**Hole punch for stitching leather**

**Who needs it and why**
- Leatherworkers who sew wallets, straps and linings by hand.
- They want one hand tool that makes several sizes of small round hole.
- The hole must land on a pricked mark, so the user has to see the spot while squeezing.

**What it must do**
- Five graded hole sizes from 1.0 to 1.6 mm, to suit the threads in use.
- Leather from 0.5 to 1.6 mm thick.
- Change size by hand, without a tool, and hold the chosen size.
- Reopen by itself when the hand relaxes. Squeezing the empty tool takes 5 N at most.

**Size and effort**
- Length: 180 mm at most.
- Span over the open handles: 80 mm at most, for smaller hands.
- Mass: 150 g at most.
- Clear opening at the working hole: at least 8 mm.
- Largest hole in the thickest leather: 150 N at most at the middle of the grip.

**Duty and environment**
- A hard squeeze of 300 N must not bend anything permanently.
- 100,000 strokes before any piece breaks.
- Damp leather, dye and sweaty hands: no rust, no stains on the work.
- Pieces that wear out can be replaced with hand tools.

**Business**
- 4,000 a year.
- Premium product: feel and life come before the lowest cost, but the price must stay within reach of a working craftsman.
- Maker: a small forge for surgical instruments, with skilled bench fitters.
- Dedicated shaping tooling can be paid for on two pieces at most. Everything else must run on the shop's general machines.

**Standards**
- No product standard applies. Threads are to be ISO metric.

The designer's answer:

**What has to be cut, and with what**

The worst hole is 1.6 mm in 1.6 mm leather. Taking 25 MPa for the leather's shear strength, it needs π × 1.6 × 1.6 × 25 ≈ 200 N at the punch. The hand may give 150 N, so equal arms won't do.

The obvious rotary punch has a wheel of sharpened tubes closing on a soft anvil. Here that means five edges to grind, slugs climbing a 1.0 mm bore, and a tube that covers the mark. A flat-ended punch over changeable dies isn't better: a 1.0 mm punch in a 1.6 mm die leaves 0.3 mm all round and drags the leather in, so each die would want its own punch.

I choose one conical point over a turning disc of five dies. The point finds the mark and pierces, then the cone pinches the leather against the sharp rim of the hole. It serves every size by sinking deeper: with a 31° included angle it goes 1.6 mm into the smallest die and 2.7 mm into the largest. The price is that the cone spreads the upper side of the leather while it cuts.

**Levers and joint**

The members cross, so closing the handles closes the jaws. The punch stands 45.5 mm from the pivot, which leaves room for the disc and a return spring behind it. I take the middle of the grip as 85 mm back, so 200 N becomes 200 × 45.5 / 85 ≈ 107 N. Longer handles would fit the limit, but add mass for effort I don't need to save.

At 300 N on the grip the punch gives 560 N and the pivot carries 860 N. In a plain lap joint, two half-thickness members would pull on planes 4.25 mm apart and twist the joint by about 3,700 N mm, just where the point mustn't wander. I use a box joint: a 3.46 mm tongue between two 2.5 mm cheeks. The 0.04 mm clearance, spread over some 25 mm of tongue, lets the point move about 0.07 mm sideways. The 3.97 mm pin works in double shear, at 860 / 24.8 ≈ 35 MPa.

A box joint has to be put together somehow, because the inner member is 8.5 mm wide on both sides of its tongue. The fitters heat the box while the steel is soft, spread it, pass the upper jaw through and press the cheeks shut. The pivot is drilled through both members afterwards, in a jig that lines up the punch bore with the slug passage, so distortion from closing doesn't move the point off its die.

The two members take the two sets of dies I'm allowed. They are drop-forged in 420 stainless, which suits handles domed outside and flat inside; milling those curves from plate would take far longer. Heads, slot, tongue and the handles' flat faces are then milled, and the joined pair is hardened to 46 HRC, with a yield of about 1,250 MPa. The slot is sawn from both edges with a 36 mm cutter. The ledge left by the upper cut stops a heel on the tongue at 16° of opening.

**Choosing a size**

The disc is 18 mm across and 3 mm thick, so it stands 4.75 mm out on each side of the jaw, where a thumb can turn the knurled rim. The dies are 1.0, 1.1, 1.25, 1.4 and 1.6 mm, in steps of 10 to 14%, on a 13 mm circle, 36° apart. Each has a land of 1.0 to 1.2 mm, then a 2.2 mm relief, above a 2.5 mm passage through the jaw, so slugs fall clear.

Five dimples lie opposite the dies. A bought 2 mm ball on a small coil clicks into them behind the disc's screw, away from the slugs. The screw's shoulder is the axle. It is 0.05 mm longer than the hub, so the screw can be tight and the disc free. The head is low and lies in a recess 1.4 mm deep, 0.1 mm below the disc's face: a full dome would stand 0.75 mm proud, and leather reaching more than about 4 mm behind the hole would ride up on it. Punch force goes from the die's rim through the disc into the jaw, not into the screw.

Does the point always find the die? It travels on an arc and is still 0.17 mm forward as it reaches the disc's face. Play in joint, axle and detent adds an estimated 0.15 mm. The smallest die catches (1.0 − 0.1) / 2 = 0.45 mm, so the cone enters and draws the die to centre. Its axis is square in the middle die and under 1° out in the others, so I don't need a parallel linkage.

Disc and punch are 420 at 54 HRC. The disc is turned, knurled and drilled from below before hardening; grinding its top then leaves the rims sharp. The punch is turned and ground. A short shank pilots it in the upper jaw, and a flush M5 × 0.5 plug clamps its head and takes the thrust. The cone is 3 mm across and the bore 3.2 mm, so the punch lifts out from above.

**Getting the jaws open again**

Leaves between the handles could be longer and stronger, but they need fastenings in the grips. I put one C-shaped strip in the throat, screwed to the lower jaw, with its tip sliding in a groove under the upper one. The groove also keeps the strip from swinging about its single screw.

Life sets the thickness. With 14° of preload the curl bends by about 31° in all, or 0.54 rad over 13.9 mm. In 0.3 mm strip that is 0.54 / 13.9 × 0.15 ≈ 0.58% strain, close to 1,100 MPa, in 1,700 MPa strip. The strip narrows from 6 to 2 mm so that the leg shares the bending. It is cut flat and formed over a mandrel, without a stamping tool.

**Putting it together**

After hardening, the bores are honed and the joint lapped until it falls open freely. The 304 pivot pin is riveted and dressed flush; its shoulder seats in the far cheek, so riveting can't nip the tongue. Then come polishing, passivating and oiling. The leaf spring and its screw go in first, then coil, greased ball, disc and disc screw, and last the punch and plug. The screws are turned from 303, and all get thread locker. Every tool is tried on leather in all five holes.

**Check against the brief**

*Size.* Length is met at 160 mm of the 180 allowed, the open span at 70 mm of 80 and the mass at about 130 g of 150. The opening over the working die is met at 10.7 mm, against 8 mm asked.

*Work.* The five sizes are met, and so is changing them without a tool. The mark stays in view, because the point stands 11.7 mm below the upper jaw. The 107 N grip force rests on an assumed leather strength and leaves out spreading the leather round the cone, so the 150 N limit isn't shown to be met. It is to be tested, as are clean cutting from 0.5 to 1.6 mm, the feel of the click and whether it holds the chosen size.

*Strength.* The 300 N squeeze isn't met: the two members stay straight, by calculation, but the dies and the point don't survive it. The handle necks see about 700 MPa, the upper jaw at its groove about 600 MPa, the tongue's neck about 540 MPa, and the lower jaw at the spring screw about 430 MPa. Gripping at the very end of the handles adds up to about 40%, still under yield. The cone in the smallest die carries about 710 MPa. Such a squeeze on the empty tool blunts the sharp rims of the dies. With friction of 0.15 the cone's flank presses with 560 / (sin 15.5° + 0.15 × cos 15.5°) ≈ 1,360 N on 3.1 mm of rim, and at some 2,000 MPa the steel yields over a band about 0.2 mm wide; how much that harms the cut is to be tested. Before release the tool needs a stop that changes with the disc's setting, since the cone sinks 1.1 mm deeper into the largest die than into the smallest: it must take such a squeeze just as the cone meets each rim, and between holes keep the point off the disc. Whether the cone still cuts clean against it is to be tested. The model doesn't have this stop yet.

*Return.* I estimate about 2 N to close the empty tool, against 5 N allowed. The return is light: roughly 4 N at the point when shut, and little preload when open. Whether it frees the cone from tight leather is to be tested. More force would cost spring life.

*Life.* I estimate about 340,000 strokes for the spring, and little more than 100,000 at the worst tolerances, too close to call met. Fatigue of the members, pivot and punch is still to be worked out before release. The first springs go on a life test; wear of point and dies is also to be tested.

*Service and corrosion.* Point, disc and leaf spring come out with screwdrivers, so replacement is met for these, though the two screws between the jaws need an offset one. The riveted joint isn't serviceable, so its wear over 100,000 strokes is to be tested too; if the point then misses the smallest die, the pivot must become a screw. Every piece is stainless; rust from sweat and staining of damp leather are to be tested.

*Business.* Tooling is met, with dies for two pieces, and all threads are ISO metric. Cost isn't worked out, and closing the box is skilled hand work on every tool. The bench hours for 4,000 a year, and the price that follows, must be settled before release.

One weak spot remains. Nothing stops the user from squeezing with the disc between holes, which puts the point on hard steel. At 300 N that is 560 N on a tip 0.1 mm across, about 71,000 MPa, which crushes it.

design.py (build123d, millimetres) builds the pieces and their assembly, and ends with product, the parts list, where each made piece names the folder of its shop programs.

FILE: design.py
"""Plier punch for leather, with a five-hole die disc."""
from functools import cache
from math import cos, degrees, radians, sin, sqrt, tan

from build123d import *


# Both members are drawn shut, about the pivot: x toward the nose, z up. Outlines are corners (x, z, radius).
OPEN = 16                      # swing of the jaws, from the cone seated in the middle die to the stop
REACH = 45.5                   # pivot to punch
WIDTH = 8.5                    # over the box and the jaws
BOX = 6.7                      # half the height of the box
EDGE = 0.3                     # the heads' polished edges are chamfers
NOSE_BULGE, NOSE_R = 1.7, 2
SLOT = 3.5
TONGUE = SLOT - 0.04           # the cheeks are pressed shut on the tongue, and the joint is lapped free
# The slot is sawn from both edges: the saw's centre above the box, and the two ends of its travel below
SAW_D, UPPER_CUT, LOWER_CUT = 36, (6, 12.8), ((-9.6, -15.5), (-4, -15.5))
# Stepped rivet, polished flush with both cheeks. Its shoulder seats in the far cheek, so that riveting can't nip the tongue
PIVOT_HOLE, PIVOT_HEAD, PIVOT_DEPTH, TAIL_HOLE, TAIL_HEAD = 4, 5, 6.7, 3, 4.2
PIVOT_D, TAIL_D = PIVOT_HOLE - 0.03, TAIL_HOLE - 0.05
DRILL_POINT = tan(radians(31))   # height of a drill's cone for each mm of radius
PIVOT_SEAT = [(d / 2, PIVOT_DEPTH + (PIVOT_HOLE - d) / 2 * DRILL_POINT) for d in (PIVOT_D, TAIL_D)]

# Handle: its flat inner face, and its sections (x, z of the widest line, z of the crown, width)
CROTCH, KNEE, RISE = -17.2, -42, tan(radians(30))


def on_flat(x, radius=0):
    """The corner at x on the rising part of that face."""
    return x, (CROTCH - x) * RISE, radius


INSIDE = [on_flat(CROTCH, 6), on_flat(KNEE, 12), (-101, 17.8, 10), (-113, 13, 0)]
SECTIONS = [(-22, 6.1, 8.6, 8.3), (-27, 8.2, 11.6, 9.1), (-32, 10.2, 14.7, 9.9), (-37, 12.4, 17.5, 10.8),
            (-42, 14.7, 19.4, 11.6), (-47, 15.4, 20.1, 12), (-54, 15.8, 20.5, 12.4), (-64, 16.3, 21, 12.6), (-76, 17, 21.6, 12.8),
            (-87, 17.6, 22.1, 12.6), (-95, 18, 21.9, 12.2), (-100, 18.1, 21.4, 11.6), (-104, 17.2, 20.1, 10.2),
            (-107, 16, 18.4, 8.2), (-109, 15.2, 17, 6), (-110.4, 14.6, 15.8, 3.4), (-111, 14.4, 15, 1.2)]
BELLY = 2.2                    # forged underside, which the flat cuts away
OVAL = 0.55                    # fullness of the dome; it fills out to blend into the square head
BLEND = [(-17.5, 3.6, 8.2, 1.15), (-19.5, 4.8, 8.2, 0.8)]   # sections there (x, z of the widest line, width, fullness)
ROOT_X, BACK_X = -21.5, -17.9  # the head's slanted rear end

# Outer member
SEAT, CHIN, LOWER_NOSE = -5.8, -10.6, 48.3     # top, underside and end of the lower jaw
OUTER = [on_flat(ROOT_X), (BACK_X, BOX, 0), (10.6, BOX, 0), (16.2, -0.5, 0), (18.6, SEAT, 6), (LOWER_NOSE, SEAT, 0), (LOWER_NOSE, CHIN, 0),
         (14.5, -11, 2), (10.8, -BOX, 5), (-11.7, -BOX, 0), INSIDE[0]]
SLUG_D = 2.5                   # slug passage under the working die

# Inner member
BROW, UPPER_NOSE = 11.6, 49.4                  # top and end of the upper jaw
PALATE = [(20.2, 6.2, 6), (UPPER_NOSE, 6.9, 0)]   # its underside
TRACK_W, TRACK_Z, TRACK = 5, 8.5, (23, 39.6)   # groove there for the leaf's leg: width, floor, centres of its ends
WRIST, NECK_X, NECK_Z, KEEL = -19.5, -13.5, 1.2, 7.7   # top of the tongue's neck, clear of the slot's end; depth of its underside
HEEL_R, HEEL_Z = 2.8, 4.8      # hollow under the tongue's heel, and the foot of its face


def heel():
    """The heel's corners; with the jaws open its face lies on the ledge that the upper saw cut leaves."""
    saw = Vector(*UPPER_CUT).rotate(Axis.Z, -OPEN)
    top, foot = (saw.X - sqrt(SAW_D ** 2 / 4 - (saw.Y - z) ** 2) for z in (BOX, HEEL_Z))
    return [(top, BOX, 0), (top + (foot - top) * (BOX - NECK_Z) / (BOX - HEEL_Z), NECK_Z, HEEL_R)]


INNER = [(ROOT_X, -on_flat(ROOT_X)[1], 0), (BACK_X, -KEEL, 0), (0.5, -BOX, 8), (17.3, 0.6, 1), *PALATE, (UPPER_NOSE, BROW, 0),
         (15.7, BROW, 1), (11.3, BOX, 3.5), *heel(), (NECK_X, NECK_Z, 4), (WRIST, (WRIST - CROTCH) * RISE, 0)]
# The tongue's two shoulders: their lean from upright, distances from the pivot, and root radius
SHOULDER_LEAN, SHOULDERS, SHOULDER_R = 39, (-14.5, 13.5), 1

# Die disc
DISC_D, DISC_T, DISC_CHAMFER = 18, 3, 0.5
DIES, DIE_CIRCLE, DIE_STEP = (1, 1.1, 1.25, 1.4, 1.6), 6.5, 36
DIE_ANGLES = [(k - 2) * DIE_STEP for k in range(len(DIES))]
DISC_X = REACH - DIE_CIRCLE
RECESS_D, RECESS = 5.8, 1.4              # the disc screw's head lies below the face, clear of the leather
BORE_D, RELIEF_D, RELIEF = 4, 2.2, 1.6   # bore, and the drilled relief under each die's short land
RELIEF_POINT = RELIEF_D / 2 * DRILL_POINT
TEETH, KNURL = 80, 0.3                   # straight 90 degree knurl and its depth

# Ball detent under the disc, opposite the dies; the ball is greased, and nests in the end of its coil
BALL_D, BALL_HOLE, BALL_DEPTH, DETENT_CIRCLE = 2, 2.05, 4.1, 5
DIMPLE_D, DIMPLE_ANGLE = 1.8, 120
DIMPLE = DIMPLE_D / 2 / tan(radians(DIMPLE_ANGLE / 2))
BALL_X, BALL_Z = DISC_X - DETENT_CIRCLE, SEAT + DIMPLE - BALL_D / 2 / sin(radians(DIMPLE_ANGLE / 2))
COIL_D, COIL_WIRE, COIL_TURNS, COIL_FREE = 1.9, 0.3, 4.5, 3.6
COIL_FOOT = SEAT - BALL_DEPTH
COIL_FITTED = BALL_Z - sqrt(BALL_D ** 2 / 4 - (COIL_D / 2 - COIL_WIRE) ** 2) - COIL_FOOT

# Screws, with the directions of their slots. Heads: diameter, height of the rim, height of the dome
DISC_HEAD, SPRING_HEAD, SPRING_SCREW_X = (5.5, 0.9, 1.25), (4.2, 0.7, 2.2), 25.7
DRIVE_W, DRIVE_DEPTH, PLUG_CHAMFER = 0.6, 0.9, 0.15
DISC_SLOT, PLUG_SLOT = -30, 90
DISC_THREAD, DISC_PITCH, DISC_SCREW_L = 3, 0.5, 4.5           # ISO metric M3
SPRING_THREAD, SPRING_PITCH, SPRING_SCREW_L = 2.5, 0.45, 4.5  # ISO metric M2.5
PLUG_THREAD, PLUG_PITCH, PLUG_L, PLUG_DOG = 5, 0.5, 3.2, 1.2  # ISO metric M5 x 0.5; a dog point reaches past the tap's lead
AXLE_D, AXLE_L = BORE_D - 0.04, DISC_T - RECESS + 0.05        # the shoulder on which the disc turns
NECK = 1                                                      # thread relief

# Punch pin, drawn from its point
CONE_D, CONE_ANGLE, CONE_LAND, STEM_D, POINT_D = 3, 15.5, 1.1, 2, 0.1
CONE_L = (CONE_D - POINT_D) / 2 / tan(radians(CONE_ANGLE))
POINT_Z = SEAT + DISC_T - (DIES[2] - POINT_D) / 2 / tan(radians(CONE_ANGLE))   # the cone seats in the middle die
SHUT = OPEN + degrees((DIES[-1] - DIES[2]) / 2 / tan(radians(CONE_ANGLE)) / REACH)   # swing to its seat in the largest
# The pin's ground shank pilots it in the jaw, and the plug clamps its head on a step
PIN_HEAD_D, PIN_HEAD, PIN_HOLE, SHANK_L = 4.2, 0.8, 3.2, 1
SHANK_D = PIN_HOLE - 0.03
PIN_L, SOCKET = BROW - PLUG_L - POINT_Z, PLUG_L + PIN_HEAD
PLUG_TAPPED = SOCKET - 1.5 * PLUG_PITCH

# Leaf spring: foot, curl, leg, and a turned-down tip that slides in the groove under the upper jaw
LEAF_W, LEAF_T, LEAF_HOLE, LEAF_CORNER = 6, 0.3, 2.7, 1.5
LEAF_TOE, LEAF_FOOT = 3, 2.2   # flat ahead of and behind the screw
CURL_R, CURL = 5.7, 136.5      # inside radius, angle
PRELOAD = 14                   # degrees that the free curl stands more open
LEG, TIP_R, TIP, TIP_FLAT = 20, 1.6, 30, 0.5     # end of the leg and its tip
TAPER, TIP_W = (-3, 12.5), 2     # between these places along the leg the strip narrows, so that all of it bends alike

TILT = 15.4
HEIGHT = LOWER_NOSE * sin(radians(TILT)) - CHIN * cos(radians(TILT))
STANDING = (Align.CENTER, Align.CENTER, Align.MIN)


def outline(corners):
    """A face through corners (x, z, radius)."""
    with BuildSketch(mode=Mode.PRIVATE) as sketch:
        with BuildLine():
            FilletPolyline([c[:2] for c in corners], radius=[c[2] for c in corners], close=True)
        make_face()
    return sketch.sketch


@cache
def forged_handle(back):
    """The upper handle, domed on both sides, for a head whose back stands at z = back."""
    rows = [(x, widest, max(back - 0.1, widest + 2.3), width, full) for x, widest, width, full in BLEND]
    with BuildPart(mode=Mode.PRIVATE) as handle:
        for x, widest, crown, width, full in rows + [(*row, OVAL) for row in SECTIONS]:
            belly = BELLY + 1.5 * max(0, widest - on_flat(x)[1])
            with BuildSketch(Plane.YZ.offset(x)):
                with BuildLine():
                    for y in (width / 2, -width / 2):
                        Bezier((y, widest), (y, widest + full * (crown - widest)), (full * y, crown), (0, crown))
                    EllipticalCenterArc((0, widest), width / 2, belly, start_angle=180, arc_size=180)
                make_face()
        loft()
    return handle.part


def flat_handle(back):
    """The upper handle with its flat inner face; it ends just inside the head."""
    with BuildPart(mode=Mode.PRIVATE) as handle:
        add(forged_handle(back))
        with BuildSketch(Plane.XZ):
            add(outline([(CROTCH, back, 0), on_flat(ROOT_X + 1), *INSIDE[1:], (INSIDE[-1][0], -BOX, 0), (CROTCH, -BOX, 0)]))
        extrude(amount=WIDTH, both=True, mode=Mode.SUBTRACT)
    return handle.part


def nose_plan(nose):
    """A jaw's end from above: a bow with rounded corners."""
    with BuildSketch(mode=Mode.PRIVATE) as plan:
        with BuildLine():
            bow = ThreePointArc((nose - NOSE_BULGE, -WIDTH / 2), (nose, 0), (nose - NOSE_BULGE, WIDTH / 2))
            Polyline(bow @ 1, (-REACH, WIDTH / 2), (-REACH, -WIDTH / 2), bow @ 0)
        make_face()
        fillet(plan.vertices().group_by(Axis.X)[-1], NOSE_R)
    return plan.sketch


def head(corners, nose):
    """A flat-sided head with broken edges and a rounded nose."""
    with BuildPart(mode=Mode.PRIVATE) as part:
        with BuildSketch(Plane.XZ):
            add(outline([(x + NOSE_R * (x == nose), z, r) for x, z, r in corners]))
        extrude(amount=WIDTH / 2, both=True)
        chamfer([edge for side in part.faces().filter_by(Plane.XZ) for edge in side.edges()], EDGE)
        extrude(nose_plan(nose), amount=2 * BROW, both=True, mode=Mode.INTERSECT)
    return part.part


def make_outer_member():
    """Upper handle, box and lower jaw."""
    with BuildPart() as part:
        add(head(OUTER, LOWER_NOSE))
        add(flat_handle(BOX))
        with BuildSketch(Plane.XZ):
            with Locations(UPPER_CUT):
                Circle(SAW_D / 2)
            SlotArc(Edge.make_line(*LOWER_CUT), SAW_D)
        extrude(amount=SLOT / 2, both=True, mode=Mode.SUBTRACT)
        with Locations(Plane.XZ.offset(WIDTH / 2)):
            CounterSinkHole(PIVOT_HOLE / 2, PIVOT_HEAD / 2, PIVOT_DEPTH, 90)
        with Locations(Plane.ZX.offset(PIVOT_DEPTH - WIDTH / 2)):
            Cone(PIVOT_HOLE / 2, 0, PIVOT_HOLE / 2 * DRILL_POINT, align=STANDING, mode=Mode.SUBTRACT)
        with Locations(Plane.ZX.offset(WIDTH / 2)):
            CounterSinkHole(TAIL_HOLE / 2, TAIL_HEAD / 2, WIDTH / 2, 90)
        for x, d, depth in ((SPRING_SCREW_X, SPRING_THREAD, BOX), (BALL_X, BALL_HOLE, BALL_DEPTH),
                            (DISC_X, DISC_THREAD, BOX), (REACH, SLUG_D, BOX)):
            with Locations((x, 0, SEAT)):
                Hole(d / 2, depth)
    return part.part


def make_inner_member():
    """Lower handle, tongue and upper jaw."""
    with BuildPart() as part:
        add(head(INNER, UPPER_NOSE))
        add(flat_handle(KEEL).rotate(Axis.X, 180))
        with BuildSketch(Plane.XY.rotated((0, -SHOULDER_LEAN, 0))):
            with Locations((sum(SHOULDERS) / 2, 0)), GridLocations(0, TONGUE + WIDTH, 1, 2):
                RectangleRounded(SHOULDERS[1] - SHOULDERS[0], WIDTH, SHOULDER_R)
        extrude(amount=2 * BOX, both=True, mode=Mode.SUBTRACT)
        with BuildSketch(Plane.XY.offset(TRACK_Z)):
            SlotArc(Edge.make_line((TRACK[0], 0), (TRACK[1], 0)), TRACK_W)
        extrude(amount=-TRACK_Z, mode=Mode.SUBTRACT)
        with Locations(Plane.XZ):
            Hole(PIVOT_HOLE / 2)
        with Locations((REACH, 0, BROW)):
            CounterBoreHole(PIN_HOLE / 2, (PLUG_THREAD - PLUG_PITCH) / 2, SOCKET, BOX)
            Hole(PLUG_THREAD / 2, PLUG_TAPPED)
    return part.part


def make_pivot_pin():
    """From its turned head up to its riveted tail."""
    r, tail = PIVOT_D / 2, TAIL_D / 2
    with BuildPart() as part:
        with BuildSketch(Plane.XZ):
            Polygon((0, 0), (PIVOT_HEAD / 2, 0), (r, PIVOT_HEAD / 2 - r), *PIVOT_SEAT, (tail, WIDTH - TAIL_HEAD / 2 + tail),
                    (TAIL_HEAD / 2, WIDTH), (0, WIDTH), align=None)
        revolve()
    return part.part


def make_die_disc():
    with BuildPart() as part:
        Cylinder(DISC_D / 2, DISC_T, align=STANDING)
        chamfer(part.edges().filter_by(GeomType.CIRCLE), DISC_CHAMFER)
        with BuildSketch():
            with PolarLocations(DISC_D / 2, TEETH):
                RegularPolygon(KNURL, 4)
        extrude(amount=DISC_T, mode=Mode.SUBTRACT)
        with Locations((0, 0, DISC_T)):
            CounterBoreHole(BORE_D / 2, RECESS_D / 2, RECESS)
        for d, angle in zip(DIES, DIE_ANGLES):
            with PolarLocations(DIE_CIRCLE, 1, angle):
                Hole(d / 2)
                Hole(RELIEF_D / 2, RELIEF)
                with Locations((0, 0, RELIEF)):
                    Cone(RELIEF_D / 2, 0, RELIEF_POINT, align=STANDING, mode=Mode.SUBTRACT)
            with PolarLocations(DETENT_CIRCLE, 1, angle + 180):
                Cone(DIMPLE_D / 2, 0, DIMPLE, align=STANDING, mode=Mode.SUBTRACT)
    return part.part


def dome_screw(size, shank):
    """A slotted dome on z = 0, over a shank of corners (radius, z) from the tip up."""
    d, rim, top = size
    with BuildPart(mode=Mode.PRIVATE) as part:
        with BuildSketch(Plane.XZ):
            with BuildLine():
                Polyline((0, top), (0, shank[0][1]), *shank, (d / 2, 0), (d / 2, rim))
                TangentArc((0, top), (d / 2, rim), tangent=(1, 0))
            make_face()
        revolve()
        with Locations((0, 0, top)):
            Box(2 * d, DRIVE_W, 2 * DRIVE_DEPTH, mode=Mode.SUBTRACT)
    return part.part


def relief_d(d, pitch):
    return d - 1.4 * pitch


def threaded(d, pitch, tip, shoulder):
    """Corners of a thread with its chamfered tip and its relief."""
    r, root = d / 2, relief_d(d, pitch) / 2
    return [(root, tip), (r, tip + r - root), (r, shoulder - NECK), (root, shoulder - NECK), (root, shoulder)]


def make_disc_screw():
    thread = threaded(DISC_THREAD, DISC_PITCH, -AXLE_L - DISC_SCREW_L, -AXLE_L)
    return dome_screw(DISC_HEAD, [*thread, (AXLE_D / 2, -AXLE_L), (AXLE_D / 2, 0)])


def make_spring_screw():
    return dome_screw(SPRING_HEAD, threaded(SPRING_THREAD, SPRING_PITCH, -SPRING_SCREW_L, 0))


def make_plug():
    r, dog = PLUG_THREAD / 2, PIN_HEAD_D / 2
    with BuildPart() as part:
        with BuildSketch(Plane.XZ):
            Polygon((0, -PLUG_L), (dog, -PLUG_L), (dog, PLUG_DOG - PLUG_L - (r - dog)), (r, PLUG_DOG - PLUG_L), (r, 0), (0, 0), align=None)
        revolve()
        chamfer(part.edges().filter_by(GeomType.CIRCLE).sort_by(Axis.Z)[-1], PLUG_CHAMFER)
        Box(2 * PLUG_THREAD, DRIVE_W, 2 * DRIVE_DEPTH, mode=Mode.SUBTRACT)
    return part.part


def make_punch_pin():
    neck, collar = CONE_L + CONE_LAND, PIN_L - PIN_HEAD
    with BuildPart() as part:
        with BuildSketch(Plane.XZ):
            Polygon((0, 0), (POINT_D / 2, 0), (CONE_D / 2, CONE_L), (CONE_D / 2, neck), (STEM_D / 2, neck),
                    (STEM_D / 2, collar - SHANK_L), (SHANK_D / 2, collar - SHANK_L), (SHANK_D / 2, collar),
                    (PIN_HEAD_D / 2, collar), (PIN_HEAD_D / 2, PIN_L), (0, PIN_L), align=None)
        revolve()
    return part.part


def leaf_line():
    """The middle of the strip, from the toe to the tip; the screw stands at x = 0."""
    with BuildLine(Plane.XZ, mode=Mode.PRIVATE) as line:
        foot = Line((LEAF_TOE, LEAF_T / 2), (-LEAF_FOOT, LEAF_T / 2))
        curl = JernArc(foot @ 1, foot % 1, CURL_R + LEAF_T / 2, -CURL)
        leg = PolarLine(curl @ 1, LEG, 180 - CURL)
        tip = JernArc(leg @ 1, leg % 1, TIP_R + LEAF_T / 2, -TIP)
        PolarLine(tip @ 1, TIP_FLAT, 180 - CURL - TIP)
    return line.wire()


def make_leaf_spring():
    leg = leaf_line().edges().sort_by(SortBy.LENGTH)[-1]
    with BuildPart() as part:
        with BuildSketch(Plane.YZ.offset(LEAF_TOE)):
            Rectangle(LEAF_W, LEAF_T, align=(Align.CENTER, Align.MIN))
        sweep(path=leaf_line())
        fillet(part.edges().filter_by(Axis.Z).filter_by_position(Axis.Z, 0, LEAF_T), LEAF_CORNER)
        Hole(LEAF_HOLE / 2, 2 * LEAF_T)
        with BuildSketch(Plane(leg @ 0, x_dir=leg % 0, z_dir=(leg % 0).rotate(Axis.Y, -90))):
            Polygon((TAPER[0], LEAF_W / 2), (TAPER[1], TIP_W / 2), (2 * LEG, TIP_W / 2), (2 * LEG, LEAF_W), align=None)
            mirror(about=Plane.XZ)
        extrude(amount=CURL_R / 2, both=True, mode=Mode.SUBTRACT)
    return part.part


def make_detent_spring():
    with BuildPart() as part:
        with BuildSketch():
            Circle(COIL_D / 2)
            Circle(COIL_D / 2 - COIL_WIRE, mode=Mode.SUBTRACT)
        extrude(amount=COIL_FITTED)
    return part.part


def make_detent_ball():
    with BuildPart() as part:
        Sphere(BALL_D / 2)
    return part.part


if __name__ == "__main__":
    outer = Pos(0, 0, HEIGHT) * Rot(0, TILT, 0)
    inner = outer * Rot(0, -OPEN, 0)
    leaf = outer * Pos(SPRING_SCREW_X, 0, SEAT)
    assembly = Compound(children=[
        outer * make_outer_member(),  # Outer member-1
        inner * make_inner_member(),  # Inner member-1
        outer * Pos(0, -WIDTH / 2, 0) * Rot(-90, 0, 0) * make_pivot_pin(),  # Pivot pin-1
        outer * Pos(DISC_X, 0, SEAT) * make_die_disc(),  # Die disc-1
        outer * Pos(DISC_X, 0, SEAT + AXLE_L) * Rot(0, 0, DISC_SLOT) * make_disc_screw(),  # Disc screw-1
        outer * Pos(BALL_X, 0, COIL_FOOT) * make_detent_spring(),  # Detent spring-1
        outer * Pos(BALL_X, 0, BALL_Z) * make_detent_ball(),  # Detent ball-1
        leaf * make_leaf_spring(),  # Leaf spring-1
        leaf * Pos(0, 0, LEAF_T) * make_spring_screw(),  # Spring screw-1
        inner * Pos(REACH, 0, POINT_Z) * make_punch_pin(),  # Punch pin-1
        inner * Pos(REACH, 0, BROW) * Rot(0, 0, PLUG_SLOT) * make_plug(),  # Plug-1
    ])

    def at(frame, x, z):
        return list((frame * Pos(x, 0, z)).position)

    def thread(male, d, pitch, x, top, bottom):
        return {"male": male, "d": d, "pitch": pitch, "from": [x, 0, top], "to": [x, 0, bottom]}

    def made(folder, material, finish="polished stainless steel", **more):
        return {"folder": folder, "material": material, "finish": finish, **more}

    up, punch_up = list(outer.z_axis.direction), list(inner.z_axis.direction)
    product = {
        "name": "Five-hole plier punch",
        "yearly": 4000,
        "pieces": {
            "Outer member": made("outer_member", "stainless steel 420", threads=[
                thread(False, DISC_THREAD, DISC_PITCH, DISC_X, SEAT, CHIN),
                thread(False, SPRING_THREAD, SPRING_PITCH, SPRING_SCREW_X, SEAT, CHIN)]),
            "Inner member": made("inner_member", "stainless steel 420", threads=[
                thread(False, PLUG_THREAD, PLUG_PITCH, REACH, BROW, BROW - PLUG_TAPPED)]),
            "Pivot pin": made("pivot_pin", "stainless steel 304", set=True),
            "Die disc": made("die_disc", "stainless steel 420", "stainless steel"),
            "Disc screw": made("disc_screw", "stainless steel 303", threads=[
                thread(True, DISC_THREAD, DISC_PITCH, 0, -AXLE_L - NECK, -AXLE_L - DISC_SCREW_L)]),
            "Detent spring": made("detent_spring", "stainless spring steel 301", "stainless steel"),
            "Detent ball": {"bought": "BALL 2", "material": "stainless steel 420", "finish": "stainless steel"},
            "Leaf spring": made("leaf_spring", "stainless spring steel 301", flexible=True),
            "Spring screw": made("spring_screw", "stainless steel 303", threads=[
                thread(True, SPRING_THREAD, SPRING_PITCH, 0, -NECK, -SPRING_SCREW_L)]),
            "Punch pin": made("punch_pin", "stainless steel 420", "stainless steel"),
            "Plug": made("plug", "stainless steel 303", threads=[
                thread(True, PLUG_THREAD, PLUG_PITCH, 0, 0, PLUG_DOG - PLUG_L)]),
        },
        "bodies": {"outer": ["Outer member-1"], "inner": ["Inner member-1", "Punch pin-1", "Plug-1"],
                   "disc": ["Die disc-1"], "ball": ["Detent ball-1"]},

        "joins": [["Pivot pin-1", "Outer member-1", "stake"], ["Disc screw-1", "Outer member-1", "glue"],
                  ["Spring screw-1", "Outer member-1", "glue"], ["Plug-1", "Inner member-1", "glue"]],

        "joints": [
            {"name": "squeeze", "type": "hinge", "on": "outer", "moves": "inner", "at": at(outer, 0, 0),
             "axis": [0, 1, 0], "range": [0, SHUT], "after": {"select": -DIE_ANGLES[-1]}},
            {"name": "select", "type": "hinge", "on": "outer", "moves": "disc", "at": at(outer, DISC_X, SEAT),
             "axis": up, "holds_by": ["Detent ball-1", "Die disc-1"]},
            {"name": "click", "type": "slide", "on": "outer", "moves": "ball", "at": at(outer, BALL_X, BALL_Z),
             "axis": up, "range": [SEAT - BALL_Z - BALL_D / 2, 0]},
        ],
        # The cone seats in whichever die is chosen; only the largest, which it reaches last, is listed
        "stops": [{"joint": "squeeze", "at": 0, "between": ["Inner member-1", "Outer member-1"]},
                  {"joint": "squeeze", "at": SHUT, "between": ["Punch pin-1", "Die disc-1"]}],
        "followers": [{"joint": "click", "between": ["Detent ball-1", "Die disc-1"], "toward": 1}],
        "springs": [
            {"copy": "Leaf spring-1", "from": ["outer", at(leaf, 0, LEAF_T / 2)],
             "to": ["inner", list((leaf * Pos(leaf_line() @ 1)).position)]},
            {"copy": "Detent spring-1", "from": ["outer", at(outer, BALL_X, COIL_FOOT)],
             "to": ["ball", at(outer, BALL_X, COIL_FOOT + COIL_FITTED)]},
        ],
        "order": [
            {"put": ["Inner member-1"]},
            # While both members are soft the box is opened hot, passed over the upper jaw and pressed shut on the tongue.
            # The pair is then drilled for the pivot, hardened, lapped free and oiled
            {"put": ["Outer member-1"], "in_place": "opened"},
            {"put": ["Pivot pin-1"], "from": [0, -1, 0], "travel": 15},
            {"put": ["Leaf spring-1"], "from": [0, -1, 0], "travel": 15},
            # The two screws under the upper jaw are driven from the side with an offset screwdriver
            {"put": ["Spring screw-1"], "path": [[6 * c for c in up], [0, -15, 0]]},
            {"put": ["Detent spring-1"], "path": [[6 * c for c in up], [0, -15, 0]]},
            {"put": ["Detent ball-1"], "path": [[4 * c for c in up], [0, -15, 0]]},
            {"put": ["Die disc-1"], "path": [[2 * c for c in up], [0, -25, 0]]},
            {"put": ["Disc screw-1"], "path": [[8.5 * c for c in up], [0, -20, 0]]},
            {"put": ["Punch pin-1"], "from": punch_up, "travel": 20},
            {"put": ["Plug-1"], "from": punch_up, "travel": 8},
        ],
        "stands": False,
        "spec": {"size": [160, None, None], "grams": 130, "loads": [{"joint": "squeeze", "newtons": 300}]},
        "show": [{"move": {"squeeze": OPEN}, "seconds": 1}, {"move": {"squeeze": 0}, "seconds": 0.8},
                 {"move": {"select": -DIE_ANGLES[-1]}, "seconds": 1.4},
                 {"move": {"squeeze": SHUT}, "seconds": 1}, {"move": {"squeeze": 0}, "seconds": 0.8},
                 {"move": {"select": 0}, "seconds": 1}],
    }
